**Walking service robot, human size: product brief**

**Who and why**
- Exhibition halls, company lobbies and university labs want a two-legged humanoid robot that greets visitors, gives short talks and carries light boxes.
- Volume: 200 a year.

**What it must do**
- 28 powered body axes, the number our motion software drives, and two five-finger hands with six drives each.
- Hold 3 kg in each hand with the arm level. Reach at least 450 mm from shoulder to grip.
- Run 1.5 hours at an average of 450 W from a 60 V supply.
- See the floor from 2 m ahead with the head still.

**Size and mass**
- 1.5 to 1.9 m tall, to speak with standing visitors.
- Walk through a door 800 mm wide with its arms hanging.
- 55 kg with batteries.

**Use and safety**
- Dry indoor floors, 10 to 35 °C, hall dust. Visitors will touch it, so no live part may be within reach of fingers.
- Emergency stop to ISO 13850 on the body and by radio. Power returns only on a deliberate restart.
- Batteries changed by hand, without tools and without restarting the computers.
- Must hang from a hoist by two points during set-up.

**Must fit**
- The hand is already chosen: 24 V, four M4 threads on a 31.5 mm circle, 20 mm pilot.

**Cost and making**
- Build cost: at most €45,000 each.
- Tooling: at most €150,000 in all.
- We are a machine shop with three-axis mills and lathes, and an assembly room. Other work is bought in.

# The design

**1. What the body has to hold up**

I size the legs for 62.7 kg, my estimate of the finished mass, plus 6 kg in the hands. That is 674 N, on one leg at every step. The grip lies 546 mm from the shoulder, so 3 kg at a level arm makes 16 N m there; the arm itself adds about 10.

| Axis | Needed, N m | Rated / peak |
|---|---|---|
| Hip roll | 674 N × 0.088 m = 59 | 108 / 360 |
| Hip pitch | box 0.4 m ahead: 24 | 62 / 220 |
| Knee, standing | 674 N × 0.09 m = 61 | 108 / 360 |
| Ankle pitch | weight over mid-foot: 32 | 60 / 150 |
| Ankle roll | weight on the foot's edge: 29 | 49 / 123 |
| Shoulder pitch | 26 | 62 / 220 |
| Shoulder roll | 26 | 30 / 75 |
| Arm twist, elbow | about 15 | 30 / 75 |
| Forearm twist | about 5.5, wrist at both ends of travel | 9.5 / 27 |
| Wrists | 7.6 | 9.5 / 27 |
| Neck | under 2 | 5 / 14 |

Weight puts no torque on the upright hip yaw axis, which gets the 62 N m drive.

**2. Spending 28 axes without a waist**

Six axes a leg, seven an arm and two in the neck make 28. A waist would cost an arm or neck axis, and over 1.2 kg for its drive. The hips' ±45° of yaw turn the body instead, and the battery bay stands directly on the pelvis deck.

**3. Twenty drives made, eight bought**

- The loads fall into three groups, so I build three sizes: 112, 96 and 67 mm across. All share one layout: frameless motor, two-stage 49:1 planetary set and crossed roller bearing. The large motor's 2.4 N m × 49 is 118 N m before losses, for a rating of 108.
- At 4,000 drives a year, turning the housings ourselves serves the cost aim. Their bores widen toward the rear, so one chucking cuts every seat in line.
- Forearms, wrists and neck take bought 48 mm actuators. The 5 N m version cannot hold the wrist's 7.6 N m, nor the forearm twist's 5.5 for long, so both get a 72:1 version. It turns half as fast and is 6 mm longer, so the forearm's sits that much nearer the wrist than the short one would.

**4. Hips: roll, then yaw, then pitch**

Yaw first would put an 85 mm long drive upright above the roll axis and lift the batteries; with roll first, the deck lies only 62 mm above that axis. The roll drive lies behind the hip. A 6201 bearing in front holds the cradle's other end, so the drive's bearing does not carry the leg alone.

**5. The knee drive sits halfway down the thigh**

- On the knee axis, the drive would have 3.8 times the inertia about the hip, (290/148)². Beside the hip drive, the two would take 168 mm of width.
- At 148 mm down, it works the knee through a rod and equal 56 mm cranks.
- The price is force: 360 N m / 56 mm is 6.4 kN, and up to 17 kN at the ends of travel, where the rod pulls at 22 to 23°. On a 16 × 10 mm bush that is 107 MPa. The crank is therefore one piece of 42CrMo4 with both its pins, and its journal runs in the inner cheek.
- The shin turns on two preloaded taper roller bearings. Stops milled on the thigh frame end the travel both ways; the one at the straight end keeps the rod off the axle's spacer.

**6. Two shin drives share one ankle**

One small drive gives 30 N m against the 32 needed in pitch. Two, pushing the foot through rods, add up to 60: in step they pitch it, against each other they roll it. Both stay above the ankle, so the foot carries no motor and stays flat, 264 × 86 mm.

**7. Shoulders that pass the door**

- The pitch drive sits inside the torso and the roll drive lies fore and aft. The robot is 612 mm wide over the elbow covers. Pitch drives outside the torso would add 85 mm a side and leave 18 mm in an 800 mm door.
- The pitch drive's peak tips the roll drive's bearing with 220 N m. One 30 × 55 bearing takes 8.36 kN × 42.5 mm / 2 = 178 N m, so this drive is longer and has a matched pair.
- The arm twist keeps a single bearing. A blocked wrist puts 560 N × 0.297 m = 166 N m on it. Together with the 560 N itself, that uses up the bearing's whole 8.36 kN. A matched pair here too, or a lower peak set in hardware, must be worked out, and the arm needs a load test. Such a push can also crush a visitor. Even the shoulder pitch's rated torque leaves 158 N at the wrist and more nearer the shoulder, where ISO/TS 15066 allows 140 N on a chest. So the drivers must give shoulder, elbow, wrists and both twists at most 15 N m more than pose, load and movement need: a push of 140 N at 107 mm from the axis and less beyond, still to be tested for touch. Nearer the axis it is more, so guards or a lower limit for the crooks of shoulder, elbow and wrist are still to be worked out. The bearings stay sized for the peak in case a driver fails to keep that limit.

**8. A torso built round two packs**

The packs stand side by side between two walls and slide out rearward by a ring pull. Above them, two upright plates carry the computers and power board, and a shelf carries the shoulder plates. Flat 6061 plates need no tooling. The brackets between drives are 7075, whose yield is near 500 MPa. So is the deck between the hips: both roll drives at their peak put an estimated 225 MPa on it, and 6061 yields near 275, only 1.2 times that.

**9. Five moulds, no more**

The tooling limit decides the skin. The four torso shells and the head crown are large and are moulded in PC-ABS. Head frame, shoulder caps, forearm covers, hip guards and the field behind the stop button are printed in PA12; moulding them too would take ten more tools. That field is a piece of its own because ISO 13850 wants it yellow and the back shell is silver; it also lines the button's well. The same limit rules out casting dies for the limbs, which are milled.

**10. Leads outside, one stop loop**

- The drives' shafts have a 5.5 mm bore and the leg's trunk cable is 9 mm thick, so the limbs' leads run outside in loops, plug to plug. Clamps on the drive caps hold the plugs.
- Two ideal diodes join the packs, so either can be pulled while the other feeds the robot.
- The stop button and radio receiver hold a relay that feeds the contactor and the hands. Only the start button picks it up again.
- A chopper and a 2 Ω resistor take the braking energy.

**Making**
- Turned: drive housings, flanges, lock rings, shields, caps, spacers, axles and pins.
- Milled: plates, brackets, thighs, shins and feet. Each is cut square to a few set-ups, so three-axis machines suffice.
- Bought in: moulding, powder printing, grinding, hardening, anodising, painting, laser-cut panes and sensor carrier, die-cut soles, circuit boards.
- Bought complete: hands, packs, computers, motors, gear sets, bearings, small actuators, lidar, camera, fans, switches.

**Assembly**
1. Build and run in the twenty drives.
2. Build feet and shins, then thighs with knee axle and rod, then the hips.
3. Screw the bay walls to the deck and both legs under it.
4. Lower in the upper frame with its electronics, shoulder drives and neck actuator; plug in the trunks.
5. Fit side shells, back, chest, guards, neck and head.
6. Build the arms on, slide in the packs, set the joints' zero and test the stop.

For service, back and chest shells come off without the side shells; the back needs the hip guards off first. Each arm's lead unplugs under the chest shelf.

**Check against the brief**
- 28 axes and two six-drive hands: met.
- 3 kg a hand: within rated torque at shoulder (26 of 30 N m), elbow (15 of 30), wrist (7.6 of 9.5) and forearm twist, which has 9.5 N m against the 5.5 that it needs with the wrist at both ends of travel. How long the drives hold it isn't shown: at standstill one phase takes most of the heat, so that is to be tested at 35 °C. A fingertip gives under 5 N, so loads must lie in the curled hand, whose hold is to be tested.
- Reach: met, 546 mm against 450.
- 1.5 h: not shown. New packs give 720 Wh / 450 W = 1.6 h, but the 45 Wh to spare must cover cut-off, cold and ageing. Usable charge and the average draw are to be tested; if they fall short, the packs must grow.
- Floor in view: met, from 1.4 m against 2 m; the camera, 1.59 m up, sees 49° down.
- Height: met, 1.67 m in its walking stance, 1.71 m with straight legs, within 1.5 to 1.9 m.
- Door: met, 612 mm of 800.
- Mass: missed, about 62.7 kg against 55. The twenty drives' motors, gears and output bearings alone weigh 19 kg. Lighter ones would cost torque: is 62.7 kg acceptable?
- Temperature, dust, finger safety: to be tested.
- Restart: wired as asked, to be tested.
- Stop: missed. Button and radio cut all drives at once and there are no brakes, so the robot sinks when stopped and needs clear space or the hoist. It could fall on a visitor, so the motion computer must shut off only the arms at once and set it down with the legs, and a timer relay must then cut the power in any case. Still to be worked out are the set-down from each pose and in mid-step, the time it takes and the timer relay's place in the stop loop; the set-down and its time then have to be tested.
- Pack change: by hand and without tools; running on one pack is to be tested.
- Hoist: met for the robot hanging still on upright slings, 62.7 kg on two eyes rated 75 kg each. It needs a spreader bar, since slanted slings would bend the eyes' posts and press on the head; a fall into the slings is to be tested.
- Hand flange: met, four M4 screws on a 31.5 mm circle and a 20 mm pilot.
- Build cost and tooling: not costed. Both must be added up from quotes, against €45,000 and €150,000, before release. Shared drive layout, bought small actuators and only five moulds serve them.

Other weak spots: the fuses do not allow all of a leg's drives peak torque at full speed together. A blown one would drop the robot, so the software must cap the current below every fuse's rating: the ankles' 15 A, each trunk's and the main 80 A; on one pack, below its socket's 60 A. The deck between the hips, estimated at 225 MPa when both roll drives peak, needs a load test.

To the buyer: the model that follows doesn't have the set-down on stop, the arms' torque limit, the protection of their crooks, the arm twist's matched pair or lower peak, or the current caps yet. It can't be released before these are in and tested, and before the arms' torque limit is tested for touch.

design.py (build123d, millimetres) builds the pieces and their assembly, and ends with product, the parts list, where each made piece names the folder of its shop programs. Its other words: bodies: what moves as one, the first standing still; joins: how the copies of a body hold; joints: a tree, each at 0 in the pose drawn; stops: copies that meet at the end of a range; loops: pins that close a linkage; couples: gears, screws, belts and cables; cables: drawn only; order: each copy with the way it comes from, and how far; show: about six seconds of the product at work; yearly: how many are made in a year; spec: the ratings, loads, sizes and flows of such a product; drives: what moves each axis; tools: tool points with their payload; balances: it walks, flies, swims or balances; tolerances: datums, sizes and fits that matter, by piece. Part 1 of 5:

FILE: design.py
"""Full-size biped: 28 body axes and two six-drive hands. It faces +y; u is outward, n forward and s along a limb."""

import functools
import math
from collections import defaultdict, namedtuple

from build123d import *


# ---------------------------------------------------------------- skeleton and pose
LEG_X, HIP_Y = 88, 26
ROLL_Z, YAW_Z, HIP_Z = 800, 729, 666
THIGH, SHIN = 290, 350
THIGH_LEAN, SHIN_LEAN = 18, -23  # the lower end forward of the upper one
SHOULDER_X, SHOULDER_Y, SHOULDER_Z = 255, 30, 1288
UPPER_ARM, FOREARM, WRIST, HAND_DROP = 178, 155, 60, 43
ARM_LEAN, FOREARM_LEAN, HAND_LEAN = -20, 22, 12
NECK_Y, NECK_Z, NOD_Z = 48, 1414, 1472

# ---------------------------------------------------------------- screws and fits
PITCH = {2: 0.4, 2.5: 0.45, 3: 0.5, 4: 0.7, 5: 0.8, 6: 1, 8: 1.25}
CLEAR = {2: 2.4, 2.5: 2.9, 3: 3.4, 4: 4.5, 5: 5.5, 6: 6.6, 8: 9}
HEAD = {2: 3.8, 2.5: 4.5, 3: 5.5, 4: 7, 5: 8.5, 6: 10, 8: 13}
KEY = {2: 1.5, 2.5: 2, 3: 2.5, 4: 3, 5: 4, 6: 5, 8: 6}
SINK = {3: 6.2, 4: 7.6, 5: 9.4, 6: 11}  # counterbores, each 0.2 deeper than the head is high
THREAD = {2: 4.5, 2.5: 6.5, 3: 7, 4: 9.5, 5: 11.5, 6: 12, 8: 15}  # usual depth of a blind thread
LENGTHS = (5, 6, 8, 10, 12, 14, 16, 18, 20, 25, 30, 35, 40, 45, 50, 60, 70, 80)
SLIP, TIGHT, BOND, LEAD_IN, EDGE = 0.04, 0.03, 0.05, 0.5, 0.3
SEATED = 0.02  # interference of a bearing ring, a rotor's hub or a dowel
TAPPER, TAPPER_PILOT = 2.9, 2.3  # thread-forming screws in plastics

# ---------------------------------------------------------------- drives
Bolts = namedtuple("Bolts", "circle count m depth pilot dowel closer", defaults=[0, 0])  # closer: degrees by which the screws close up, to leave the dowels room
Stage = namedtuple("Stage", "sun ring planets")
Gears = namedtuple("Gears", "d length modules widths plate hub pin pin_circle screws")
Driver = namedtuple("Driver", "prefix d circle plug_r slot cover_from pin_r pitch pin post pad leads")
Drive = namedtuple("Drive", "name body rim flange proud lip seal bearing out mount gears lock stator stack gap_d driver rated peak speed rows", defaults=[1])  # rows: output bearings side by side
DOWEL_L, DOWEL_PLAY = {3: 8, 4: 10, 5: 16, 6: 16}, 0.05  # ISO 8734; half of each is pressed in, and the link slips over the rest
DOWEL_LEAD = {3: 0.5, 4: 0.63, 5: 0.8, 6: 1.2}
TRUNK_D, BRANCH_D = 9, 7  # cables with power cores of 6 and of 1.5 mm2
PLUG, TRUNK_PLUG, TRUNK_PLUG_Y = (13, 14, 6.5), (13, 16, 8), 15.5  # twin socket for 30 A and single socket for 60 A: length, width, height
PLUG_PINS, PLUG_PIN_D = ((-4, 4), (-0.2, 4), (-4, -4), (-0.2, -4)), 1.9  # two for plus, two for minus
TRUNK_PINS, TRUNK_PIN_D = ((-3.5, 5), (2, 5), (-3.5, -5), (2, -5)), 2.8
LeadPlug = namedtuple("LeadPlug", "name socket width height")  # the cable's half, moulded over the solder joints and on to the jacket
TWIN_LEAD, BRANCH_LEAD, TRUNK_LEAD = LeadPlug("Twin lead plug", PLUG, 16, 8.5), LeadPlug("Branch lead plug", PLUG, 12, 8.5), LeadPlug("Trunk lead plug", TRUNK_PLUG, 15, 10.5)
LEAD_L, LEAD_NOSE, LEAD_COLLAR, SOCKET_WALL = 15, 7, (2.5, 0.8), 1.2  # before the socket's mouth and inside it; length and height of the collar that the clamp locks
LARGE_DRIVER = Driver("large ", 84, 74, 26.5, 50, 16, 39, 14, 2.4, 4, (-33, -19, 42), ((-TRUNK_PLUG_Y, TRUNK_LEAD), (0, BRANCH_LEAD), (TRUNK_PLUG_Y, TRUNK_LEAD)))
SMALL_DRIVER = Driver("", 56, 48, 20, 18, 26, 24, 8, 1.5, 2.8, (-21, -16, 24), ((0, TWIN_LEAD),))
STAGES = Stage(12, 93, 3), Stage(15, 69, 4)  # teeth of the fast and the slow stage; their roots bear 260 MPa at most at rated torque, 650 at the peak
LARGE_GEARS = Gears(95, 20, (0.9, 1.25), (4, 9), 2.5, 4, 8, 36, Bolts(34, 4, 4, 20, 0))
MEDIUM_GEARS = Gears(80, 18, (0.7, 1), (3.5, 8), 2.5, 4, 8, 36, Bolts(34, 4, 4, 25, 0))
SMALL_GEARS = Gears(55, 14, (0.5, 0.7), (2.5, 6), 2, 3, 5, 20, Bolts(21, 4, 3, 20, 0))
LARGE = Drive("Large", 106, 112, 55, 9, 3, (63, 5), (50, 80, 13), Bolts(42, 8, 6, 10, 24, 6, 3), Bolts(93, 8, 5, 8.5, 76, 4), LARGE_GEARS, (97, 1), 100, 15, 74, LARGE_DRIVER, 108, 360, 600)
MEDIUM = Drive("Medium", 91, 96, 55, 9, 7, (63, 5), (50, 80, 13), Bolts(40, 8, 5, 10, 24, 5), Bolts(75, 8, 4, 7.5, 64, 4), MEDIUM_GEARS, (82, 1), 85, 13, 63, LARGE_DRIVER, 62, 220, 600)
SMALL = Drive("Small", 61, 67, 35, 7, 6, (42, 4), (30, 55, 10), Bolts(26, 6, 5, 9.3, 12, 4), Bolts(51, 6, 3, 6, 42, 3), SMALL_GEARS, (56, 0.75), 57, 14, 41, SMALL_DRIVER, 30, 75, 720)
LONG = SMALL._replace(rows=2, gears=SMALL_GEARS._replace(screws=SMALL_GEARS.screws._replace(depth=30)))  # shoulder roll: a matched pair, good for 356 N m, bears the shoulder pitch's 220
RATIO = round(math.prod(1 + stage.ring / stage.sun for stage in STAGES))
PILOT_H, SPIGOT_H, RIM_L = 4, 2.5, 11
WINDING_L, AIR_GAP = 22, 0.6
LOCK_L, LOCK_WALL, LOCK_SLOT, NIP = 4, 2.5, (5, 1.2), 0.1  # lock ring; a clamped bearing ring stands NIP proud of its seat
CARRIER_PIN_L, CARRIER_PIN_PLAY = 6, 0.15  # the play takes up the scatter of the pins' places, and is filled with high-strength retaining compound
MOTOR_L, SHIELD_T, CAP_L, CAP_T = 25.5, 2.5, 10, 1.5  # from the gear set's rear face to the housing's; end shield; cap
FACE_POCKET, FACE_POCKET_ARC = (7, 13), 22  # between the screws in the large housing's face: width and depth; degrees from end to end
SHIELD_ROOT, SHIELD_PILOT_T = 30, 1.2  # the shield is recessed between its boss's root and its pilot
CAP_WALL, CAP_SCALLOP, CAP_POST = 2, 9, 7  # the cap's wall is thinned from inside, and keeps a post round each screw
SHAFT_D, NOSE_D, NOSE_FLAT, COLLAR_D, SHAFT_BORE, QUILL_D = 12, 10, 4, 14.5, 5.5, 3
ROTOR_BEARING, SHIELD_BOSS = (12, 21, 5), 26
SHAFT_STEPS = (-0.5, -10.5, -12, -24.5)  # nose tip, collar, journal and rear end, from the gear set's rear face
BOARD_T, BOARD_BOSS = 1.6, 2.5
BOARD_SCREWS = (55, 120, 240)  # uneven, so that the board fits one way only
CAP_THREAD, SILL, CLAMP_T, CLAMP_JAW = 8.5, 4.4, 2, 4.5  # the leads' plugs lie on the cap's sill, under the clamp's jaw
CAP_WINDOW, CAP_PANE, PANE_REBATE = 60, (68, 1.5), 0.5  # the hip roll's board is seen through a clear pane
MAGNET, CODE_DISC, CODE_GAP = (6, 2), (30, 1.5), 1.3  # the output's magnet, magnetised across its diameter; the rotor's disc, and its height over the board
MAGNET_CUP, CUP_SLEEVE = (8.5, 2.8), (4.8, 4)  # centres the magnet on the quill: diameter and length of its head and of its sleeve
SENSE_PIN, SOCKET_H = 0.8, 3.5  # the winding thermistor's pins; the socket for all five of the stator's
Unit = namedtuple("Unit", "name length out rated peak speed")
UNIT_D, UNIT_L, UNIT_PROUD, UNIT_FLANGE = 48, 44, 7, 26  # bought actuators of forearms, wrists and neck
UNIT_OUT, WRIST_OUT, UNIT_MOUNT, UNIT_REAR = Bolts(18, 4, 3, 7, 8), Bolts(18, 4, 4, 8.5, 8), Bolts(40, 4, 3, 6, 32), Bolts(36, 4, 3, 7, 6)
JOINT_UNIT = Unit("Joint actuator", UNIT_L, UNIT_OUT, 5, 14, 690)
WRIST_UNIT = Unit("Wrist actuator", 50, WRIST_OUT, 9.5, 27, 345)  # the same motor with a third stage: 3 kg in the hand ask 7.6 N m of a wrist and 5.5 of the forearm twist
HAND_BOLTS = Bolts(31.5, 4, 4, 8, 20)  # hand flange

# ---------------------------------------------------------------- angle brackets: plate a lies on z = 0, plate b stands at y = reach
Bracket = namedtuple("Bracket", "width reach rise thick_a thick_b round_a round_b bolts_a bolts_b sunk fillet nose", defaults=[0])  # sunk: heads in the outer face of a or b, or (i) in the inner face of a
SPACER_L, SPACER_D, BLEND = 62, 56, 5
SHOULDER_PLATE_X, SHOULDER_FLANGE_X = 122, 131
TWIST_S, FOREARM_TWIST_S = 114, 86
CRADLE = Bracket(70, 56, ROLL_Z - YAW_Z - 1, 8, 8, 46, 30, MEDIUM.mount, LARGE.out, "a", BLEND, 56)
YAW_BRACKET = Bracket(62, 26, YAW_Z - HIP_Z, 13, 14, 31, 31, MEDIUM.out, MEDIUM.out, "i", BLEND)  # the hip roll's peak torque bends it with 210 MPa
ROLL_FLANGE_N, ELBOW_HUB = 46, (36, 3)  # the elbow bracket's hub reaches up through the yoke's thick foot to the twist flange
SHOULDER = Bracket(54, ROLL_FLANGE_N - 11, SHOULDER_X - SHOULDER_FLANGE_X - SPACER_L, 15, 10, 27, 31, MEDIUM.out, SMALL.mount, "ib", BLEND)
ARM_YOKE = Bracket(58, ROLL_FLANGE_N, TWIST_S - 1 + ELBOW_HUB[1], 6 + ELBOW_HUB[1], 12, 31, 22, SMALL.mount, SMALL.out, "a", 4.5)
YOKE_HEEL, YOKE_CRANK = (34, 43), (22, 56)  # its leg's faces at the foot, where the bent forearm must clear them, and the heights between which it is cranked forward
ELBOW = Bracket(54, 24.5, UPPER_ARM - TWIST_S, 10 + ELBOW_HUB[1], 8.5, 19, 35, SMALL.out, SMALL.mount, "b", BLEND)
FOREARM_BRACKET = Bracket(48, 34, FOREARM_TWIST_S - 1, 6, 8, 24, 21, UNIT_MOUNT, SMALL.out, "a", BLEND)
WRIST_BRACKET = Bracket(48, 19, FOREARM - FOREARM_TWIST_S, 14, 6, 24, 27, WRIST_OUT, UNIT_MOUNT, "b", BLEND)
HAND_BRACKET = Bracket(50, 23, HAND_DROP, 6, 5, 25, 15, HAND_BOLTS, WRIST_OUT, "", BLEND)
COLLAR_T = 4
NECK_BRACKET = Bracket(54, 19, NOD_Z - NECK_Z - COLLAR_T, 6, 6, 27, 27, UNIT_OUT, UNIT_MOUNT, "b", BLEND)
KNUCKLE_U, KNUCKLE_T = 26, 5  # the wrist knuckle's plate on the pitch flange

# ---------------------------------------------------------------- pelvis
DECK_Z, DECK_T, DECK_X, DECK_Y = 862, 10, 111, (-62, 124)
DECK_POCKETS = ((60, 88, 10), (109, 120, 4))  # y from and to, corner radius; behind them the deck is solid, since it alone ties the two hip plates together
GROOVE = 1.5  # plates stand in grooves this deep
ROLL_FLANGE_Y = HIP_Y - CRADLE.reach - CRADLE.thick_b
HIP_PLATE_T, HIP_PLATE_TOP, HIP_PLATE_SCREWS = 8, (-70, 21), (-60, -38, -16, 6)
CHEEK_T, CHEEK_HALF, CHEEK_SCREWS, CHEEK_DOWELS, CHEEK_DOWEL = 8, 20, (-8, 8), (-17, 17), 4
FRONT_PLATE_Y, FRONT_PLATE_T, FRONT_PLATE_SCREWS = 93, 12, (-7, 7)
HIP_BEARING, HIP_COLLAR = (12, 32, 10), 16  # a 6201, which carries the cradle's front, and the shoulder for its inner ring; its plate finds its place along the deck's groove before it is screwed fast

# ---------------------------------------------------------------- thigh: x along it, y forward, z outward
THIGH_U, OUTER_T, INNER_T = 35, 7, 6
HIP_WEB, KNEE_WEB = -25, -10  # inner faces of the webs that carry the two drives
WEB_T, KNEE_DRIVE_S, RIB_S = 8, 148, (66, 72)
HIP_R, DRIVE_R, KNEE_R, THIGH_BACK = 47, 60, 35, -63
CHEEK_SCREWS_AT = ((88, 47), (88, -51), (205, 39), (250, 27))
OUTER_SCREW_AT, CLIP_AT, HIP_PLUG_TURN = (207, -16), (210, -30), 45
PLUG_SCALLOP = (177, -74, 24)  # in the outer cheek's rear edge, for the upper ankle drive's plug at the knee's full bend
CRANK_R, CRANK_T, LEVER_ANGLE = 56, 10, 23  # the lever trails the shin's axis by this angle
CRANK_HUB, CRANK_TIP = 29, 12  # radii of its web's two ends
KNEE_BEND, KNEE_OVERRUN = 135, 0.3  # the knee's range from straight; its stops lie so many degrees past both ends
BEND_STOP = (50, 12)  # a shoulder on the frame's rear edge, which the back of the shin's head meets: its lever arm and its radius
STRAIGHT_STOP = (45, 57, 16)  # a lug on the knee web, which the crank's flank meets: from and to along that flank, and its depth
ROD_T, ROD_W, ROD_EYE, ROD_PLAY = 10, 13, 14, 0.4
KNEE_PIN, PIN_BORE, KNEE_BUSH, CRANK_POST, CRANK_WINDOW = 16, 8.5, 18, 21, (36, 12.5)  # at the ends of the range the peak torque puts 17 kN on the rod, and 107 MPa on its bushes
CIRCLIP = (15.2, 1, 1.1)  # DIN 471, 16 x 1: groove, thickness, the groove's width
# the knee turns on two tapered roller bearings 32005 to ISO 355, back to back; the inner one takes 22 kN of its 32.5 at most
TAPER_BORE = 25  # bore
TAPER_OD = 47  # outside diameter
TAPER_T = 15  # width in all, back to back
TAPER_B = 15  # width of the inner ring
TAPER_CW = 11.5  # width of the outer ring
TAPER_RI = 0.6  # inner ring: corner radius at the back, smallest
TAPER_RO = 0.6  # outer ring: corner radius at the back, smallest
TAPER_ROLLER = 5.2  # roller diameter, middle
TAPER_N = 19  # rollers
TAPER_ANGLE = 15.996  # outer raceway from the axis
TAPER_LEAN = 13.995  # roller axis from the shaft's axis
TAPER_APEX = -65.17  # height where the cones meet
TAPER_S = 74.429  # from there to the roller's middle
KNEE_BEARING = (TAPER_BORE, TAPER_OD, TAPER_T)
CUP_SHOULDER, CUP_U = 41, 5.5  # bore and half width of the shoulder between the cups
KNEE_SEAL_D, KNEE_SEAL_T = 45, 0.3  # a steel sealing disc is clamped on each cone, and its lip runs on the cup's face
AXLE_D, AXLE_BORE = KNEE_BEARING[0] - SLIP / 2, 18  # the rod's peak force bends it with 270 MPa
AXLE_HEAD, AXLE_HEAD_T, AXLE_SCREWS = 40, 3, Bolts(32, 4, 3, OUTER_T, 0)
AXLE_THREAD, AXLE_NUT, AXLE_WASHER_T = (25, 1.5), (38, 7, 5, 2), 3  # lock nut KM 5 to DIN 981: diameter, height, width and depth of its slots
DOWEL, DOWELS_AT, DOWEL_SNUG = 6, ((101, 47), (228, 35)), 0.03  # two in each face of the frame line up both cheeks' bores and take the rod's force

# ---------------------------------------------------------------- shin, ankle, foot
SHIN_U, HEAD_U, HEAD_R, SHIN_SHOULDER = 34, 21, 30, 73
SHIN_FRONT, SHIN_BACK, ANKLE_DRIVES_S, ANKLE_PLUG_TURN = 36, -12, (103, 171), 60
FORK_U, FORK_GAP, FORK_R, FORK_DEPTH = 23, 15, 12, 36
SHIN_WEB = (-6, -2)  # between the long recesses in the lower shin's back and front
ANKLE_CRANK_R, ANKLE_CRANK_T, ANKLE_CRANK_UP = 40, 10, 24  # on the shin's front
BALL_W, BALL_D, BALL_NECK, ROD_END_L, ROD_D, ROD_BITE, ROD_THREAD = 16, 16, 9.8, 36, 8, 13, 22
BALL_SEAT = (18, 4)  # a hard cone under each ball: with the screw at 16 kN it stays shut to 43 N m, and the rod's peak force makes 31
BALL_OFF = BALL_SEAT[1] + BALL_W / 2
ANKLE_LEVER, NOSE_U, LUG_U, LUG_Y = 42, 21, 10, (13, 21)
Bush = namedtuple("Bush", "name bore d length flange")
BUSH, TIP_BUSH = Bush("Ankle bush", 10, 12, 9, 18), Bush("Ankle front bush", 8, 10, 7.5, 15)  # ISO 3547, drawn into their forks by a bolt
CROSS, CROSS_PIN, PIN_HEAD, PULLER = (28, 24, 20), 9, 14, (4, 6)  # each pin stops on the cross by its shoulder, and has a thread to draw it by
SOLE_T, FOOT_TOP = 6, 30
FOOT_PLAN = ((0, -41, 43), (186, 38, -150), (13, 128, 30), (6, 152, 28), (-6, 152, 28), (-13, 128, 30), (-186, 38, -150))
YOKE_SCREWS = (-16, 16, 42)
FOOT_STEP, FOOT_SKIN = (136, 30, 108), 4  # a step is scooped along each side of the waist: x, y, radius; the ledge under it and the wall behind it

# ---------------------------------------------------------------- torso frame
WALL_X, WALL_T, BAY_TOP, PLATE_T = 101, 8, 974, 8
WALL_SCREWS_Y, SHELF_SCREWS_Y, BULKHEAD_Y, BULKHEAD_SCREWS_Z = (-18, 30, 72), (-42, 0, 48, 88), 112, (896, 950)
SHELF_POCKET_Y, SHELF_FLOOR = (31, 57), 2.5  # under contactor and fuses, between their screws
SPINE_Y, SPINE_X, SPINE_SCREWS = (-30, 98), 66, (-50, 0, 50)
CHEST_Z, TOP_Z = 1228, 1340
SHOULDER_FOOT_SCREWS, SHOULDER_TOP_SCREWS = (-33, -11, 11, 33), (-14, 14)
POSTS_Z, SIDE_SCREWS = (1030, 1150), [(SHOULDER_Y, SHOULDER_Z + way * 46.5) for way in (-1, 1)]
EYE_X, EYE_Z, EYE_POST_D = 107, 1392, 14
BATTERY, BATTERY_X, SOCKET_Z, SOCKET_SCREWS = (100, 182, 101.6), 50.5, 947, ((-25, 0), (25, 0))
POWER_BOARD, POWER_BOARD_Z, POWER_HOLES, POWER_SPACER, POWER_T = (124, 120), 1088, (104, 108), 8, 2.4
POWER_FACE_Y = SPINE_Y[0] - POWER_SPACER - POWER_T
LIMB_PLUG_X, LIMB_PLUGS_Y, NECK_PLUG_Y = 53, {"hip": -29, "leg": -8, "arm": 13}, 53
PORTS = {"plus": (-12, -52), "minus": (12, -52), "converter": (34, -43), "contactor": (-38, -54), "battery": (-25, -52), "stop": (-20, 54), "computers": (19, 53), "fans": (38, 54),
         "panel": (-38, 45), "brake": (-43, 35), "cut-out": (-38, 54)}
ARM_CABLE_AT, ARM_CABLE_HOLE, ARM_CABLE_X = (45, 1205), 15.7, 142  # in the side shell, under the shoulder; the arm's plug passes it
ARM_SOCKET, ARM_SOCKET_AT, ARM_SOCKET_EARS = (22, 14, 9), (82, -3), (-8, 11)  # the arm's lead is plugged in under the chest shelf: sizes, place of the mouth, and the screws from it
COMPUTER, COMPUTER_Z, COMPUTER_HOLES = (117, 112, 38), 1150, (75, 75)  # VESA 75
CONVERTER, CONVERTER_Z, CONVERTER_HOLES = (100, 60, 22), 1062, (88, 48)
CONTACTOR_AT, FUSE_AT, SMALL_FUSE_AT, IMU_AT, RADIO_AT = (-44, 44), (46, 44), (69, 44), (0, 44), (0, 88)
COMBINER_Z, RESISTOR_Z, RESISTOR, RESISTOR_HOLES = 1031, 1208, (96, 28, 16), (-42, 42)  # behind and before the front spine plate
BRAKE_OHMS = 2  # 2.5 kW at the chopper's 70.5 V; both knees give back 2.3 at rated torque and full speed

# ---------------------------------------------------------------- skin. Rows: z, half width, rear y, front y, fullness
SKIN, GAP, DRAFT = 3, 0.3, 0.7  # wall, seam and degrees of draft
SHUT_OFF, WELL_FILLET = 3.5, SKIN / 2  # degrees that an edge leans where the mould's halves shut on each other, and the wells' inside corners
TORSO = ((986, 84, -74, 132, 4.5), (1000, 94, -81, 138, 4.5), (1030, 103, -85, 144, 4.5), (1085, 116, -91, 152, 4.5), (1155, 131, -96, 161, 4.2), (1215, 141, -96, 166, 4),
         (1290, 147, -93, 164, 3.6), (1330, 144, -87, 158, 3.4), (1356, 139, -77, 148, 3.2), (1378, 128, -57, 132, 3), (1393, 108, -24, 118, 2.6), (1401, 74, -6, 102, 2.3),
         (1404, 42, 12, 84, 2))
SEAM = ((1, 1016, 19), (65, 1020, 19), (56, 1167, 61), (66, 1226, 61), (113, 1420, 11))  # edge of the silver band: x, z, radius
SEAM_STRAIGHT = 40  # so far from the split, over the shoulders, the seam has no draft and the parting crosses it aslant
SPLIT_Y, NECK_HOLE, BAND_GAP = NECK_Y, 96, 0.8
BUTTONS_Z, BUTTON_Y, BUTTON_SLOT = (1215, 1180, 1145), -86, (34, 124, 1186)
LIGHT_BAR, LIGHT_Y, LIGHT_Z = (104, 12), -89, 1058
STOP_AT, STOP_TILT, STOP_WELL, PANEL_HOLE = (0, -54, 1362), 48, (72, 48), 16.2
NAPE, NAPE_H = ((58, 1354, 26), (96, 1384, 4)), 1  # the yellow field behind the stop button: x, z, radius; its thickness
FAN_X, FANS_Z, FAN_Y, FAN_HOLES = 80, (1268, 1190), -74, 32
VENT_PITCH, VENT_ROWS, VENT_R, VENT_CELLS = 9, 10, 19, ((16, 3.6), (28, 2.4), (60, 1.7))  # rows from fan to fan; the cells fade: distance from a fan, size
GUARD_X, GUARD_HOLLOW, GUARD_SCREWS = 121, 1.5, ((-38, 954), (21, 1006))
TRUNK_X, TRUNKS_Y, COMB_Z = 115.8, (47, 60), 970
GUARD = ((-64, 934, 9), (92, 902, 12), (104, 985, 22), (34, 1020, 50), (14, 975, 80))
HEAD_ROWS = ((1442, 28, 104, 156, 2.3), (1452, 44, 80, 168, 2.4), (1480, 62, 34, 181, 2.5), (1530, 76, -10, 189, 2.5), (1580, 78, -26, 180, 2.6), (1612, 73, -29, 162, 2.7),
             (1636, 62, -22, 138, 2.6), (1655, 46, 0, 112, 2.4), (1666, 28, 24, 92, 2.2), (1671, 10, 46, 70, 2))
HEAD_HOLLOW = ((-60, 1420, 0), (127, 1420, 0), (112, 1482, 22), (66, 1540, 70), (-10, 1416, 200), (-60, 1611, 0))  # y, z, radius
BAND, BROW_Z, CHIN_Z, FACE_X, HEAD_WALL = 27, 1578, 1470, 57, 2
STRUT_X, STRUT_T, LIDAR_Y, CARRIER_Z = 28.5, 9, 78, 1622
HEAD_CABLE_AT, COLLAR_CABLE_R, GROMMET_D = (21, 16), 36.5, 16  # cable ways
NECK_LOOP = (-6, 1376, 15)  # slack of the neck pitch's lead, under the back shell: y, z, radius
CARRIER_SCREWS = ((-42, 50), (42, 50), (-42, 96), (42, 96))  # from below, through the carrier into the crown
HUB_D, HUB_T, HUB_CIRCLE = 42, 4, 35
LIDAR, LIDAR_COLLAR, LIDAR_DOME = (65, 26), (48, 44), 21  # square body, round collar, each by size and depth
LIDAR_FINS = (24, 3, 2)  # cooling grooves round the collar: count, width, depth
CAMERA, CAMERA_AT, CAMERA_TILT, CAMERA_FIELD = (48, 20, 20), (0, 164, 1587), 20, (87, 58)  # its front lies in the brow and looks down at hands and floor
PANE, HOOD = (48, 18, 1), (39, 160)  # before the lenses; half width and rear of the hood that holds it
LIDAR_COWL = ((1584, 29, 49, 107, 2), (1590, 39, 39, 117, 2.8), (1598, 45, 30, 126, 3.2), (1612, 52, 18, 135, 3), (1621, 55, 13, 138, 3))
CAP_ROWS = ((-68, 36, -44, 64, 4.5), (-30, 41, -52, 72, 5.5), (10, 41, -53, 73, 5.5), (40, 38, -52, 69, 4.5), (54, 32, -48, 62, 4), (60, 24, -45, 56, 3.5))
CAP_MOUTH = (-45, 19, -42, 53, 13)  # cut square through the top, so that the horns end in a whole rim: x and y from and to, corner radius
CAP_SCREW_U, CAP_SCREWS_S = 16, (28, 52)  # on the yoke's cheek
UPPER_COVER = ((-85.5, 49, -37, 51, 5), (-40, 51, -38, 52, 5), (20, 50, -36, 49, 5))
LOWER_COVER = ((-177, 40, -31, 43, 4.5), (-130, 45, -35, 48, 5), (-88, 49, -37, 51, 5))
COVER_T, COVER_SCREW_U, UPPER_SCREW_S, LOWER_SCREW_S = 2, 7, 81.5, 96
CROOK_U, CROOK_SCREW_U = 34, 38  # the covers' fronts are scooped out for the upper arm
HEAD_RECESS, FOREARM_RECESS, CRANK_RECESS = 36, 2, 4  # one recess takes the six heads on a small flange

# ---------------------------------------------------------------- hand: z up along it, x to its back, y toward the thumb
CUFF_L = 42
PALM = ((-156, 11, -39, 41, 4), (-135, 16, -42, 43, 4), (-95, 21, -43, 42, 3.6), (-62, 24, -41, 36, 3.2), (-48, 23, -33, 29, 2.8), (-CUFF_L, 21, -24, 24, 2.2))
FINGERS = (("index", 30, -150), ("middle", 10, -153), ("ring", -10, -151), ("little", -29, -146))
FINGER = ((-84, 3, -28, -23, 2.2), (-80, 6.5, -30, -18, 2.6), (-64, 8, -22, -6, 3), (-48, 8, -13, 3, 3), (-42, 8.8, -12, 7, 3.4), (-35, 7.5, -9, 7, 3), (-16, 8, -8, 8, 3))
THUMB = ((-66, 4, -27, -21, 2.2), (-61, 8, -29, -14, 2.5), (-46, 9.5, -19, 2, 2.8), (-34, 10.5, -12, 11, 3), (-16, 10, -10, 10, 3))
THUMB_AT, THUMB_JOINT, THUMB_DROOP = (-8, 40, -72), 17, 30
HAND_LAMP = (8, -62, 20, 8)  # an oval lens in the back cover: y, z, length, height

X, Y, Z = Vector(1, 0, 0), Vector(0, 1, 0), Vector(0, 0, 1)
DOWN, UP = (Align.CENTER, Align.CENTER, Align.MAX), (Align.CENTER, Align.CENTER, Align.MIN)
CUT = Mode.SUBTRACT


# ================================================================ sketching and features
def polar(radius, angle):
    return radius * math.cos(math.radians(angle)), radius * math.sin(math.radians(angle))


def circle_of(diameter, count, first=None):
    return [polar(diameter / 2, (180 / count if first is None else first) + 360 * k / count) for k in range(count)]


def pattern(bolts):
    half = bolts.count // 2
    return [polar(bolts.circle / 2, side + (k - (half - 1) / 2) * bolt_step(bolts)) for side in (90, 270) for k in range(half)]


def bolt_step(bolts):
    return 360 / bolts.count - bolts.closer


def corners(size):
    return [(i * size[0] / 2, j * size[1] / 2) for i in (-1, 1) for j in (-1, 1)]


def frame(origin, z_dir, x_dir):
    return Plane(origin=origin, x_dir=x_dir, z_dir=z_dir)


def belt(*circles):
    """The outline of a belt laid anticlockwise round circles (x, y, r): a negative r is a hollow, 0 a corner."""
    runs = []
    for (x0, y0, r0), (x1, y1, r1) in zip(circles, circles[1:] + circles[:1]):
        turn = math.atan2(y1 - y0, x1 - x0) - math.acos((r0 - r1) / math.hypot(x1 - x0, y1 - y0))
        out = Vector(math.cos(turn), math.sin(turn))
        runs.append((Vector(x0, y0) + out * r0, Vector(x1, y1) + out * r1))
    edges = []
    for (a, b), (c, _) in zip(runs, runs[1:] + runs[:1]):
        edges.append(Edge.make_line(a, b))
        if (c - b).length > 1e-4:
            edges.append(Edge.make_tangent_arc(b, (b - a).normalized(), c))
    return Face(Wire(edges))


def contour(*points):
    """A polygon (x, y, r), anticlockwise, with each corner rounded by its r."""
    circles = []
    for a, (x, y, r), b in zip(points[-1:] + points[:-1], points, points[1:] + points[:1]):
        back, on = ((Vector(*p[:2]) - Vector(x, y)).normalized() for p in (a, b))
        centre = Vector(x, y) + (back + on) * (r / back.cross(on).length if r else 0)
        circles.append((centre.X, centre.Y, math.copysign(r, on.cross(back).Z)))
    return belt(*circles)


def oblong(x0, x1, y0, y1, r=0):
    return belt((x0 + r, y0 + r, r), (x1 - r, y0 + r, r), (x1 - r, y1 - r, r), (x0 + r, y1 - r, r))


def arc_slot(radius, width, start, end):
    """A slot along a circle about the origin; the angles are those of its ends' centres."""
    outer, inner = ([polar(radius + way * width / 2, a) for a in (start, (start + end) / 2, end)[::way]] for way in (1, -1))
    return Face(Wire([Edge.make_three_point_arc(*outer), Edge.make_tangent_arc(outer[-1], polar(1, end + 90), inner[0]),
                      Edge.make_three_point_arc(*inner), Edge.make_tangent_arc(inner[-1], polar(1, start - 90), outer[0])]))


def outline(*points):
    return Face(Wire.make_polygon(points))


def pad(plane, face, low, high, mode=Mode.ADD):
    """Extrudes a sketch on that plane between two heights."""
    extrude(plane.offset(low) * face, high - low, dir=plane.z_dir, mode=mode)


def prism(plane, face, low, high):
    return Solid.extrude(plane.offset(low) * face, plane.z_dir * (high - low))


def spin(points, mode=Mode.ADD):
    """Revolves a half section (radius, z) about z."""
    revolve(Plane.XZ * outline(*points), Axis.Z, mode=mode)


def pins(plane, points, d, low, high, mode=Mode.ADD):
    with Locations(plane.offset(low)), Locations(*points):
        Cylinder(d / 2, high - low, align=UP, mode=mode)


def holes(plane, points, d, depth):
    pins(plane, points, d, -depth, 0, CUT)


def sink(plane, points, section):
    """Cuts a turned section (radius, depth) into the plane's face at each point."""
    with BuildPart(mode=Mode.PRIVATE) as cutter:
        spin([(0, 0), *((r, -depth) for r, depth in section)])
    with Locations(plane), Locations(*points):
        add(cutter.part, mode=CUT)


def drilled(plane, points, d, depth):
    sink(plane, points, [(d / 2, 0), (d / 2, depth), (0, depth + 0.18 * d)])


def tapped(plane, points, m, depth=None):
    depth, core = depth or THREAD[m], (m - PITCH[m]) / 2
    sink(plane, points, [(m / 2, 0), (m / 2, depth), (core, depth), (core, depth + 2 * PITCH[m]), (0, depth + 2 * PITCH[m] + 0.36 * core)])


def counterbored(plane, points, m, depth):
    sink(plane, points, [(SINK[m] / 2, 0), (SINK[m] / 2, m + 0.2), (CLEAR[m] / 2, m + 0.2), (CLEAR[m] / 2, depth), (0, depth)])


def bored(plane, points, d, depth):
    """A fitting bore with its lead-in."""
    sink(plane, points, [(d / 2 + LEAD_IN, 0), (d / 2, LEAD_IN), (d / 2, depth), (0, depth)])


def dowel_spots(bolts, angles=(0, 180)):
    return [polar(bolts.circle / 2, angle) for angle in angles]


def reamed(plane, points, d, depth):
    """A blind hole with its lead-in, for a pin that goes in so deep."""
    sink(plane, points, [(d / 2 + LEAD_IN, 0), (d / 2, LEAD_IN), (d / 2, depth + 0.6), (0, depth + 0.6 + 0.18 * d)])


def dowelled(plane, points, d):
    reamed(plane, points, d - SEATED, DOWEL_L[d] / 2)


def seat(plane, bolts, thick, sunk=False, dowels=(0, 180)):
    """Pilot bore, screw holes and dowel holes for a drive's face or flange."""
    bored(plane, [(0, 0)], bolts.pilot, thick)
    if sunk:
        counterbored(plane, pattern(bolts), bolts.m, thick)
    else:
        holes(plane, pattern(bolts), CLEAR[bolts.m], thick)
    if bolts.dowel:
        bored(plane, dowel_spots(bolts, dowels), bolts.dowel + DOWEL_PLAY, thick)


def stepped(*steps, bore=0):
    """Half section of a shaft from (diameter, z from, z to) in rising z, both ends chamfered."""
    points = [(d / 2, z) for d, *ends in steps for z in ends]
    (r0, z0), (r1, z1) = points[0], points[-1]
    return [(bore / 2, z0), (r0 - LEAD_IN, z0), (r0, z0 + LEAD_IN), *points[1:-1], (r1, z1 - LEAD_IN), (r1 - LEAD_IN, z1), (bore / 2, z1)]


def tube(inner, outer, low, high, mode=Mode.ADD):
    spin([(inner / 2, low), (outer / 2, low), (outer / 2, high), (inner / 2, high)], mode)


def mirrored(part, plane=Plane.XY):
    with BuildPart() as other:
        add(part)
        mirror(about=plane, mode=Mode.REPLACE)
    return other.part


def underside(z):
    """A face that looks down; x stays, y is reversed."""
    return frame((0, 0, z), -Z, X)


def flip(points):
    return [(x, -y) for x, y in points]


def top(z):
    return Plane.XY.offset(z)


# ================================================================ drives: the flange's face is z = 0, the body lies below
Levels = namedtuple("Levels", "face bearing gear motor stack rear shield board cap")


def levels(d):
    bearing = -d.proud - d.lip
    gear = bearing - d.rows * d.bearing[2]
    motor = gear - d.gears.length
    rear = motor - MOTOR_L
    return Levels(-d.proud, bearing, gear, motor, motor - 1 - (WINDING_L - d.stack) / 2, rear, rear - SHIELD_T, rear - SHIELD_T - BOARD_BOSS, rear - SHIELD_T - CAP_L)


def shell_name(d):
    """The long drive has a housing and a flange of its own, and all else from the small one."""
    return "Long" if d is LONG else d.name


def cap_screws(d):
    """The first two flank the cables and hold their clamp as well; shield and cap so fit one way only."""
    r = (d.rim + d.stator) / 4
    beside = round(math.degrees(math.asin((d.driver.slot / 2 + 5.5) / r)))
    return [polar(r, angle) for angle in (beside, -beside, 135, -135)]


def cap_scallops(d):
    """From screw to screw, but for the sill under the plugs."""
    r, screws = (d.rim - CAP_SCALLOP) / 2 - CAP_WALL, sorted(math.degrees(math.atan2(y, x)) % 360 for x, y in cap_screws(d))
    post = round(math.degrees((CAP_POST + CAP_SCALLOP) / 2 / r))
    return [arc_slot(r, CAP_SCALLOP, a + post, b - post) for a, b in zip(screws, screws[1:])]


def carrier_pins(d):
    return circle_of(d.gears.pin_circle, STAGES[1].planets, 0)


def carrier_screws(d):
    """Between the link's screws."""
    return dowel_spots(d.gears.screws, [side + way * bolt_step(d.out) * (d.out.count / 4 - 1) for side in (90, 270) for way in (-1, 1)])


def carrier_screw_seat(d):
    """How deep their heads lie in the flange."""
    return d.gears.plate - levels(d).gear - 0.5 - d.gears.screws.depth


def quill_length(d):
    z = levels(d)
    return round(z.gear + d.gears.hub - z.shield - MAGNET[1])


def motor_pins(driver, steps=(-1, 0, 1)):
    """The three phases; the thermistor's two stand at the half steps."""
    return [(-math.sqrt(driver.pin_r ** 2 - (k * driver.pitch) ** 2), k * driver.pitch) for k in steps]


def sense_pins(driver):
    return motor_pins(driver, (-0.5, 0.5))


def housing_section(d, threaded=True):
    z, pilot, c = levels(d), (d.mount.pilot - SLIP) / 2, LEAD_IN
    nose, mouth, seal_r, seat_r, gear_r = z.face + PILOT_H, d.flange / 2 + 0.5, d.seal[0] / 2, d.bearing[1] / 2, d.gears.d / 2
    relief, core = sum(d.bearing[:2]) / 4 + 1.5, (d.lock[0] - d.lock[1]) / 2
    step = [(seat_r, z.gear + NIP + c), (seat_r + c, z.gear + NIP), (gear_r, z.gear + NIP)] * (gear_r > seat_r)
    thread = [(core, z.motor + 1), (d.lock[0] / 2, z.motor + 1), (d.lock[0] / 2, z.stack)] if threaded else [(core, z.stack)]
    return [(d.stator / 2 + c, z.rear), (d.rim / 2 - c, z.rear), (d.rim / 2, z.rear + c), (d.rim / 2, z.rear + RIM_L - 1), (d.rim / 2 - 1, z.rear + RIM_L), (d.body / 2, z.rear + RIM_L),
            (d.body / 2, z.face - 1), (d.body / 2 - 1, z.face), (pilot, z.face), (pilot, nose - c), (pilot - c, nose), (mouth + c, nose), (mouth, nose - c),
            (mouth, z.bearing + c + d.seal[1]), (seal_r, z.bearing + c + d.seal[1]), (seal_r, z.bearing + 2 * c), (seal_r + c, z.bearing + c), (relief, z.bearing + c), (relief, z.bearing),
            (seat_r, z.bearing), *step, (gear_r, z.motor + 3), (core, z.motor + 2.5), *thread, (d.stator / 2, z.stack), (d.stator / 2, z.rear + c)]


def housing(d):
    z = levels(d)
    with BuildPart() as part:
        spin(housing_section(d))
        if d.mount.circle > d.bearing[1]:
            tapped(top(z.face), pattern(d.mount), d.mount.m, d.mount.depth)
            for middle in (k * bolt_step(d.mount) for k in range(1, d.mount.count)):
                pad(top(z.face), arc_slot(d.mount.circle / 2, FACE_POCKET[0], middle - FACE_POCKET_ARC / 2, middle + FACE_POCKET_ARC / 2), -FACE_POCKET[1], 0, CUT)
        else:
            holes(top(z.face), pattern(d.mount), d.mount.m, d.lip)  # tapped through the lip
        dowelled(top(z.face), dowel_spots(d.mount, [0]), d.mount.dowel)
        tapped(underside(z.rear), cap_screws(d), 2.5, CAP_THREAD)
    return part.part


def lock_section(d):
    outer, inner = d.lock[0] / 2, d.lock[0] / 2 - LOCK_WALL
    return [(inner, -LOCK_L), (outer - LEAD_IN, -LOCK_L), (outer, LEAD_IN - LOCK_L), (outer, -LEAD_IN), (outer - LEAD_IN, 0), (inner, 0)]


def lock_ring(d):
    """Screws into the housing, and clamps the ring gear and the output bearing's outer ring against the lip."""
    (width, depth), r = LOCK_SLOT, d.lock[0]
    with BuildPart() as part:
        spin(lock_section(d))
        for slot in (oblong(-r, r, -width / 2, width / 2), oblong(-width / 2, width / 2, -r, r)):  # for the peg spanner
            pad(Plane.XY, slot, -LOCK_L, depth - LOCK_L, CUT)
    return part.part


def flange_section(d):
    z, r = levels(d), d.flange / 2
    section = stepped((d.bearing[0], z.gear + d.gears.hub, z.bearing), (d.flange, z.bearing, 0), (d.out.pilot - SLIP, 0, SPIGOT_H))
    corner = section.index((r, z.bearing))
    well, floor = d.out.pilot / 2 - 2, section[0][1] + 3
    middle = [(well, SPIGOT_H), (well, floor), (0, floor)] if d in (LARGE, MEDIUM) else section[-1:]
    return [*section[:corner], (r - EDGE, z.bearing), (r, z.bearing + 1), *section[corner + 1:-1], *middle]  # the broken corner leads into the seal


def flange(d):
    """Four screws draw the planet carrier up to it, with the bearing's inner ring between them; the carrier's pins, bedded in their holes, bring the torque, and two dowels hand it on."""
    g, rear, sunk = d.gears, levels(d).gear + d.gears.hub, carrier_screw_seat(d)
    with BuildPart() as part:
        spin(flange_section(d))
        tapped(top(0), pattern(d.out), d.out.m, d.out.depth)
        dowelled(top(0), dowel_spots(d.out), d.out.dowel)
        holes(top(0), carrier_screws(d), SINK[g.screws.m], sunk)
        holes(top(0), carrier_screws(d), CLEAR[g.screws.m], -rear)
        reamed(underside(rear), carrier_pins(d), g.pin + CARRIER_PIN_PLAY, CARRIER_PIN_L)
    return part.part


def shield_section(d):
    z, seat_r, pilot, c = levels(d), (ROTOR_BEARING[1] - SEATED) / 2, (d.stator - SLIP) / 2, LEAD_IN
    mouth, bosses, disc = z.motor + SHAFT_STEPS[2], d.driver.circle / 2, CODE_DISC[0] / 2 + 0.7
    floor, lip = mouth - 2 * ROTOR_BEARING[2], ROTOR_BEARING[1] / 2 - 1.5
    return [(bosses - 3, z.board), (bosses + 3, z.board), (bosses + 3, z.shield), (d.rim / 2 - 0.3, z.shield), (d.rim / 2, z.shield + 0.3), (d.rim / 2, z.rear), (pilot, z.rear),
            (pilot, z.rear + 1), (pilot - c, z.rear + 1.5), (SHIELD_BOSS / 2, z.rear + 1.5), (SHIELD_BOSS / 2, mouth - c), (SHIELD_BOSS / 2 - c, mouth), (seat_r + c, mouth), (seat_r, mouth - c),
            (seat_r, floor), (lip, floor), (lip, z.shield + 1), (disc, z.shield + 1), (disc, z.shield), (bosses - 3, z.shield)]


def board_screws(driver):
    return [polar(driver.circle / 2, a) for a in BOARD_SCREWS]


def shield(d):
    z, driver = levels(d), d.driver
    with BuildPart() as part:
        spin(shield_section(d))
        tube(SHIELD_ROOT, d.stator - 2 * SHIELD_PILOT_T, z.rear, z.motor, CUT)
        holes(top(z.shield), [(0, 0)], driver.d, BOARD_BOSS)
        pins(Plane.XY, board_screws(driver), 5, z.board, z.shield)
        holes(top(z.rear), board_screws(driver), 2, z.rear - z.board)
        holes(top(z.rear), cap_screws(d), CLEAR[2.5], SHIELD_T)
        holes(top(z.rear), motor_pins(driver) + sense_pins(driver), driver.post + GAP, SHIELD_T)  # they clock the stator while its bond cures
    return part.part


def cap_section(d, window=0):
    z, c, rebate = levels(d), LEAD_IN, (CAP_PANE[0] + GAP) / 2
    middle = [(window / 2, z.cap + PANE_REBATE), (rebate, z.cap + PANE_REBATE), (rebate, z.cap)] if window else [(0, z.cap)]
    return [*middle, (d.rim / 2 - c, z.cap), (d.rim / 2, z.cap + c), (d.rim / 2, z.shield - 0.3), (d.rim / 2 - 0.3, z.shield), (d.stator / 2, z.shield),
            (d.stator / 2, z.cap + CAP_T), (window / 2, z.cap + CAP_T)]


def socket_mouth(driver):
    return driver.plug_r + PLUG[0] / 2


def plug_slot(d):
    half = d.driver.slot / 2
    return oblong(d.driver.plug_r - PLUG[0] / 2 - 2, d.rim, -half, half, 4)


def cap(d, window=0):
    z = levels(d)
    with BuildPart() as part:
        spin(cap_section(d, window))
        for scallop in cap_scallops(d):
            pad(Plane.XY, scallop, z.cap + CAP_T, z.shield, CUT)
        pad(Plane.XY, plug_slot(d), z.cap, z.shield - SILL, CUT)  # the leads' plugs go in here
        holes(top(z.shield), cap_screws(d), CLEAR[2.5], CAP_L)
    return part.part


def cable_clamp(d):
    """Holds the leads' plugs down on the cap's sill, with its jaw behind their collars, so that the cables' pull and flexing end there and not in the sockets."""
    z, driver, ears = levels(d), d.driver, cap_screws(d)[:2]
    sill, half, jaw = z.shield - SILL, driver.slot / 2 + CLAMP_T, socket_mouth(driver) + LEAD_COLLAR[0] + 0.2
    roof = sill - max(lead.height for _, lead in driver.leads) - CLAMP_T
    with BuildPart() as part:
        pad(Plane.XY, oblong(driver.cover_from, d.rim, -half, half, 2), roof, z.cap)
        pad(Plane.XY, belt(*((x, y, 4.5) for x, y in ears), (d.rim, 0, half)), z.cap - CLAMP_T, z.cap)
        pins(Plane.XY, [(0, 0)], d.rim, roof, z.cap, Mode.INTERSECT)
        pad(Plane.XY, oblong(driver.cover_from, jaw + CLAMP_JAW, -half, half, 2), roof, z.cap)
        for y, lead in driver.leads:
            side, room = (lead.width + GAP) / 2, (max(lead.width, lead.socket[1]) + 1) / 2
            pad(Plane.XY, oblong(jaw, d.rim, y - side, y + side), sill - lead.height, sill, CUT)
            pad(Plane.XY, oblong(driver.plug_r - PLUG[0] / 2 - 2, jaw, y - room, y + room), sill - lead.height - LEAD_COLLAR[1] - 0.2, sill, CUT)
        holes(top(z.cap), ears, CLEAR[2.5], CLAMP_T)
    return part.part


def make_drive_window():
    """Bonded into the open cap's rebate; its straight edge meets the cable clamp, which covers the rest."""
    d, thick = CAP_PANE
    with BuildPart() as part:
        pins(Plane.XY, [(0, 0)], d, 0, thick)
        pad(Plane.XY, oblong(LARGE_DRIVER.cover_from - GAP, d, -d, d), 0, thick, CUT)
    return part.part


def magnet_cup_section():
    (head, low), (sleeve_d, length), bore = MAGNET_CUP, CUP_SLEEVE, (QUILL_D + BOND) / 2
    r, high = sleeve_d / 2, low + length
    return [(bore, 0), (head / 2 - EDGE, 0), (head / 2, EDGE), (head / 2, low), (r, low), (r, high - EDGE), (r - EDGE, high), (bore, high)]


def make_magnet_cup():
    with BuildPart() as part:
        spin(magnet_cup_section())
        holes(underside(0), [(0, 0)], MAGNET[0] + 2 * BOND, MAGNET[1])
    return part.part


def make_large_housing():
    return housing(LARGE)


def make_medium_housing():
    return housing(MEDIUM)


def make_small_housing():
    return housing(SMALL)


def make_long_housing():
    return housing(LONG)


def make_large_output_flange():
    return flange(LARGE)


def make_medium_output_flange():
    return flange(MEDIUM)


def make_small_output_flange():
    return flange(SMALL)


def make_long_output_flange():
    return flange(LONG)


def make_large_end_shield():
    return shield(LARGE)


def make_medium_end_shield():
    return shield(MEDIUM)


def make_small_end_shield():
    return shield(SMALL)


def make_large_drive_cap():
    return cap(LARGE)


def make_open_drive_cap():
    return cap(LARGE, CAP_WINDOW)


def make_medium_drive_cap():
    return cap(MEDIUM)


def make_small_drive_cap():
    return cap(SMALL)


def make_large_lock_ring():
    return lock_ring(LARGE)


def make_medium_lock_ring():
    return lock_ring(MEDIUM)


def make_small_lock_ring():
    return lock_ring(SMALL)


def make_large_cable_clamp():
    return cable_clamp(LARGE)

def make_medium_cable_clamp():
    return cable_clamp(MEDIUM)


def make_small_cable_clamp():
    return cable_clamp(SMALL)


def rotor_shaft_section():
    tip, collar, journal, end = SHAFT_STEPS
    return stepped((SHAFT_D, end, journal), (COLLAR_D, journal, collar), (NOSE_D, collar, tip), bore=SHAFT_BORE)


def make_rotor_shaft():
    with BuildPart() as part:
        spin(rotor_shaft_section())
        pad(Plane.XY, oblong(NOSE_FLAT, NOSE_D, -NOSE_D, NOSE_D), SHAFT_STEPS[1], SHAFT_STEPS[0], CUT)  # flat that drives rotor and sun
    return part.part


def trunk_sockets(driver):
    return [(driver.plug_r, y) for y, lead in driver.leads if lead is TRUNK_LEAD]


def driver_board(driver):
    with BuildPart() as part:
        Cylinder(driver.d / 2, BOARD_T, align=UP)
        holes(top(BOARD_T), flip(board_screws(driver)), 2.2, BOARD_T)
        holes(top(BOARD_T), [(driver.plug_r + x, y) for x, y in PLUG_PINS], PLUG_PIN_D, BOARD_T)
        for u, v in trunk_sockets(driver):
            holes(top(BOARD_T), [(u + x, v + y) for x, y in TRUNK_PINS], TRUNK_PIN_D, BOARD_T)
        holes(top(BOARD_T), motor_pins(driver), driver.pin + 0.2, BOARD_T)
        holes(top(BOARD_T), sense_pins(driver), SENSE_PIN + 0.2, BOARD_T)
    return part.part


def make_driver_board():
    return driver_board(SMALL_DRIVER)


def make_large_driver_board():
    return driver_board(LARGE_DRIVER)


def d_bore(low, high, play):
    with BuildPart(mode=Mode.PRIVATE) as bore:
        pins(Plane.XY, [(0, 0)], NOSE_D + play, low, high)
        pad(Plane.XY, oblong(NOSE_FLAT + play / 2, NOSE_D, -NOSE_D, NOSE_D), low, high, CUT)
    add(bore.part, mode=CUT)


def make_stator(d):
    """Its phases and its thermistor end in five pins on posts, potted with the winding, and the driver board plugs on to them."""
    z, outer, driver = levels(d), (d.stator - BOND) / 2, d.driver
    coil, inner, front, back = d.lock[0] / 2 - LOCK_WALL - 0.5, d.gap_d / 2, z.motor - 1, z.motor - 1 - WINDING_L
    with BuildPart() as part:
        spin([(inner, z.stack), (inner + 0.8, front), (coil - 0.8, front), (coil, z.stack), (outer - 0.1, z.stack), (outer, z.stack - EDGE), (outer, z.stack - d.stack), (outer - 0.5, z.stack - d.stack),
              (outer - 1, back), (inner + 0.8, back), (inner, z.stack - d.stack)])
        pins(Plane.XY, motor_pins(driver) + sense_pins(driver), driver.post, z.board + 0.5, back)
        for spots, size in ((motor_pins(driver), driver.pin), (sense_pins(driver), SENSE_PIN)):
            pins(Plane.XY, spots, size, z.board - BOARD_T - SOCKET_H, z.board + 0.5)
    return part.part


def make_motor_socket(driver):
    with BuildPart() as part:
        pad(Plane.XY, belt(*((x, y, driver.pin / 2 + 1.2) for x, y in reversed(motor_pins(driver)))), 0, SOCKET_H)
        holes(top(SOCKET_H), motor_pins(driver), driver.pin, SOCKET_H)
        holes(top(SOCKET_H), sense_pins(driver), SENSE_PIN, SOCKET_H)
    return part.part


def make_rotor(d):
    z, outer = levels(d), d.gap_d / 2 - AIR_GAP
    hub = z.motor + SHAFT_STEPS[1]
    with BuildPart() as part:
        spin([(0, hub + 5), (outer - 4, hub + 5), (outer, z.stack), (outer, z.stack - d.stack), (outer - 4, z.stack - d.stack), (outer - 4, hub + 3), (8, hub + 3), (8, hub), (0, hub)])
        d_bore(hub, hub + 5, -SEATED)
    return part.part


def gear_stages(d):
    """For the fast and the slow stage: pitch radii of sun and ring, and the heights between which its planets lie. Wheels are drawn without their teeth."""
    z, g = levels(d), d.gears
    lows = z.motor + 1.4, z.gear - g.plate - 0.3 - g.widths[1]
    return [(m * stage.sun / 2, m * stage.ring / 2, low, low + width) for stage, m, width, low in zip(STAGES, g.modules, g.widths, lows)]


def make_ring_gear(d):
    z, outer, lip = levels(d), (d.gears.d - BOND) / 2, d.bearing[1] / 2 - 4
    (_, fast, _, _), (_, slow, between, _) = gear_stages(d)
    with BuildPart() as part:
        spin([(lip, z.gear), (outer - EDGE, z.gear), (outer, z.gear - EDGE), (outer, z.motor), (7.3, z.motor), (7.3, z.motor + 0.6), (fast, z.motor + 0.6), (fast, between - 0.2), (slow, between - 0.2),
              (slow, z.gear - d.gears.plate), (lip, z.gear - d.gears.plate)])
    return part.part


def make_planet_carrier(d):  # both stages' planets and carriers as one piece
    z, g, stages = levels(d), d.gears, gear_stages(d)
    (fast_sun, fast_ring, _, spider), (slow_sun, _, between, high) = stages
    with BuildPart() as part:
        spin(stepped((d.flange + 2, z.gear - g.plate, z.gear), (d.bearing[0] - SLIP, z.gear, z.gear + g.hub - NIP)))
        pins(Plane.XY, carrier_pins(d), g.pin, z.gear, z.gear + g.hub + CARRIER_PIN_L)
        for stage, (sun, ring, *span) in zip(STAGES, stages):
            pins(Plane.XY, circle_of(ring + sun, stage.planets, 0), ring - sun - 0.6, *span)
        pins(Plane.XY, circle_of(sum(stages[1][:2]), STAGES[1].planets, 0), g.pin, high, z.gear - 1)
        pins(Plane.XY, [(0, 0)], 2 * slow_sun + 1, spider, high)
        pad(Plane.XY, belt(*((x, y, 4) for x, y in circle_of(fast_ring + fast_sun, STAGES[0].planets, 0))), spider, between - 0.3)
        holes(top(z.gear + g.hub), carrier_screws(d), g.screws.m, g.hub + g.plate)
        holes(top(z.gear + g.hub), [(0, 0)], QUILL_D - SEATED, g.hub + g.plate)
        holes(top(high), [(0, 0)], QUILL_D + 1, high - spider)
    return part.part


def make_sun_gear(d):
    z, (sun, _, low, high) = levels(d), gear_stages(d)[0]
    hub = z.motor + SHAFT_STEPS[0] - 5
    with BuildPart() as part:
        tube(QUILL_D + 0.3, 14, hub, low - 0.3)
        tube(QUILL_D + 0.3, 2 * sun, low - 0.3, high - 0.2)
        d_bore(hub, z.motor + SHAFT_STEPS[0] + 0.2, BOND)
    return part.part


def make_seal(d):
    low, inner, outer = levels(d).bearing + LEAD_IN, d.flange / 2, d.seal[0] / 2
    high = low + d.seal[1]
    with BuildPart() as part:
        spin([(inner, high - 2), (outer - 1, high - 1.4), (outer - 1, low), (outer, low), (outer, high), (inner, high)])
    return part.part


def make_ring(inner, outer, width, inside=0.0, outside=0.0):
    """A plain ring; the edges of its bore or of its outside may be broken."""
    a, b = inner / 2, outer / 2
    with BuildPart() as part:
        spin(list(dict.fromkeys([(a, inside), (a + inside, 0), (b - outside, 0), (b, outside), (b, width - outside), (b - outside, width), (a + inside, width), (a, width - inside)])))
    return part.part


def make_inner_ring(size, share=0.32):
    """A bearing is drawn as two rings that meet at that share of its section; its balls or rollers are left out."""
    return make_ring(size[0], size[0] + share * (size[1] - size[0]), size[2], inside=EDGE)


def make_outer_ring(size, share=0.32):
    return make_ring(size[0] + share * (size[1] - size[0]) + 0.06, size[1], size[2], outside=EDGE)


def make_encoder_ring():
    """A nonius disc with tracks of 32 and 31 pole pairs. Poles so fine leave no field on the axis, where the output's sensor lies, and their reader takes only differences from pole to pole."""
    bore, face = (SHAFT_D + BOND) / 2, CODE_GAP - MOTOR_L - SHIELD_T - BOARD_BOSS - SHAFT_STEPS[2] + 2 * ROTOR_BEARING[2]
    with BuildPart() as part:
        spin([(bore, 0), (COLLAR_D / 2, 0), (COLLAR_D / 2, face + CODE_DISC[1]), (CODE_DISC[0] / 2, face + CODE_DISC[1]), (CODE_DISC[0] / 2, face), (bore, face)])
    return part.part


def make_grommet():
    """Slit, so that it goes round the cable once the plug has passed the bare hole."""
    with BuildPart() as part:
        spin(stepped((GROMMET_D + 0.2, -COLLAR_T, 0), (GROMMET_D + 2, 0, 1.2), bore=9))
        pad(Plane.XY, oblong(0, GROMMET_D, -0.1, 0.1), -COLLAR_T, 1.2, CUT)
    return part.part


def make_thermal_pad(driver):
    """Under the bridge; board and end shield squeeze it by a sixth."""
    x0, x1, length = driver.pad
    with BuildPart() as part:
        pad(Plane.XY, oblong(x0, x1, -length / 2, length / 2), 0, 3)
    return part.part


def keyed_mouth(size, play=0.0):
    """Section of a socket's cavity or, with play, of the nose that goes into it; one corner is cut off as its key."""
    half, low, high = size[1] / 2 - SOCKET_WALL - play, SOCKET_WALL + play, size[2] - SOCKET_WALL - play
    return outline((-half, low), (half, low), (half, high - 2), (half - 2, high), (-half, high))


def make_plug(size):
    """The board's half; its mouth faces +x."""
    with BuildPart() as part:
        Box(*size, align=UP)
        pad(Plane.YZ, keyed_mouth(size), size[0] / 2 - LEAD_NOSE - GAP, size[0] / 2, CUT)
    return part.part


def make_arm_socket():
    """Ends the short tail from the shoulder pitch drive; x = 0 is its mouth."""
    (length, width, height), (x, y) = ARM_SOCKET, ARM_SOCKET_EARS
    with BuildPart() as part:
        pad(Plane.XY, oblong(-length, 0, -width / 2, width / 2, 1), 0, height)
        pad(Plane.XY, belt((x, -y, 4), (x, y, 4)), 0, 3)
        holes(top(3), [(x, -y), (x, y)], CLEAR[3], 3)
        pad(Plane.YZ, keyed_mouth(PLUG), -LEAD_NOSE - GAP, 0, CUT)
    return part.part


LEAD_LIFT = SILL - BOARD_BOSS - BOARD_T


def make_lead_plug(lead):
    """x = 0 is the socket's mouth, and z = 0 the board's face."""
    half, high = lead.width / 2, LEAD_LIFT + lead.height
    with BuildPart() as part:
        pad(Plane.YZ, oblong(-half, half, LEAD_LIFT, high, 1), 0, LEAD_L)
        pad(Plane.YZ, oblong(-half, half, LEAD_LIFT, high + LEAD_COLLAR[1], 1), 0, LEAD_COLLAR[0])
        pad(Plane.YZ, keyed_mouth(lead.socket, BOND), -LEAD_NOSE, 0)
    return part.part


def make_actuator_case(unit):
    with BuildPart() as part:
        spin([(UNIT_REAR.pilot / 2, -unit.length), (UNIT_D / 2 - 1, -unit.length), (UNIT_D / 2, 1 - unit.length), (UNIT_D / 2, -UNIT_PROUD), ((UNIT_MOUNT.pilot - SLIP) / 2, -UNIT_PROUD),
              ((UNIT_MOUNT.pilot - SLIP) / 2, -4.5), (UNIT_MOUNT.pilot / 2 - LEAD_IN, -4), (UNIT_FLANGE / 2 + 0.03, -4), (UNIT_FLANGE / 2 + 0.03, -12), (UNIT_FLANGE / 2 + 2.03, -12),
              (UNIT_FLANGE / 2 + 2.03, -16.06), (0, -16.06), (0, 6 - unit.length), (UNIT_REAR.pilot / 2, 6 - unit.length)])
        holes(top(-UNIT_PROUD), pattern(UNIT_MOUNT), 3, UNIT_MOUNT.depth)
        holes(underside(-unit.length), pattern(UNIT_REAR), 3, UNIT_REAR.depth)
        pad(Plane.XY, oblong(UNIT_D / 2 - 5, UNIT_D, -6, 6), 1.5 - unit.length, 9 - unit.length, CUT)  # socket
    return part.part


def make_actuator_output(unit):
    with BuildPart() as part:
        spin(stepped((UNIT_FLANGE + 4, -16, -12.06), (UNIT_FLANGE, -12.06, 0), (unit.out.pilot - SLIP, 0, 2)))
        holes(top(0), pattern(unit.out), unit.out.m, unit.out.depth)
    return part.part
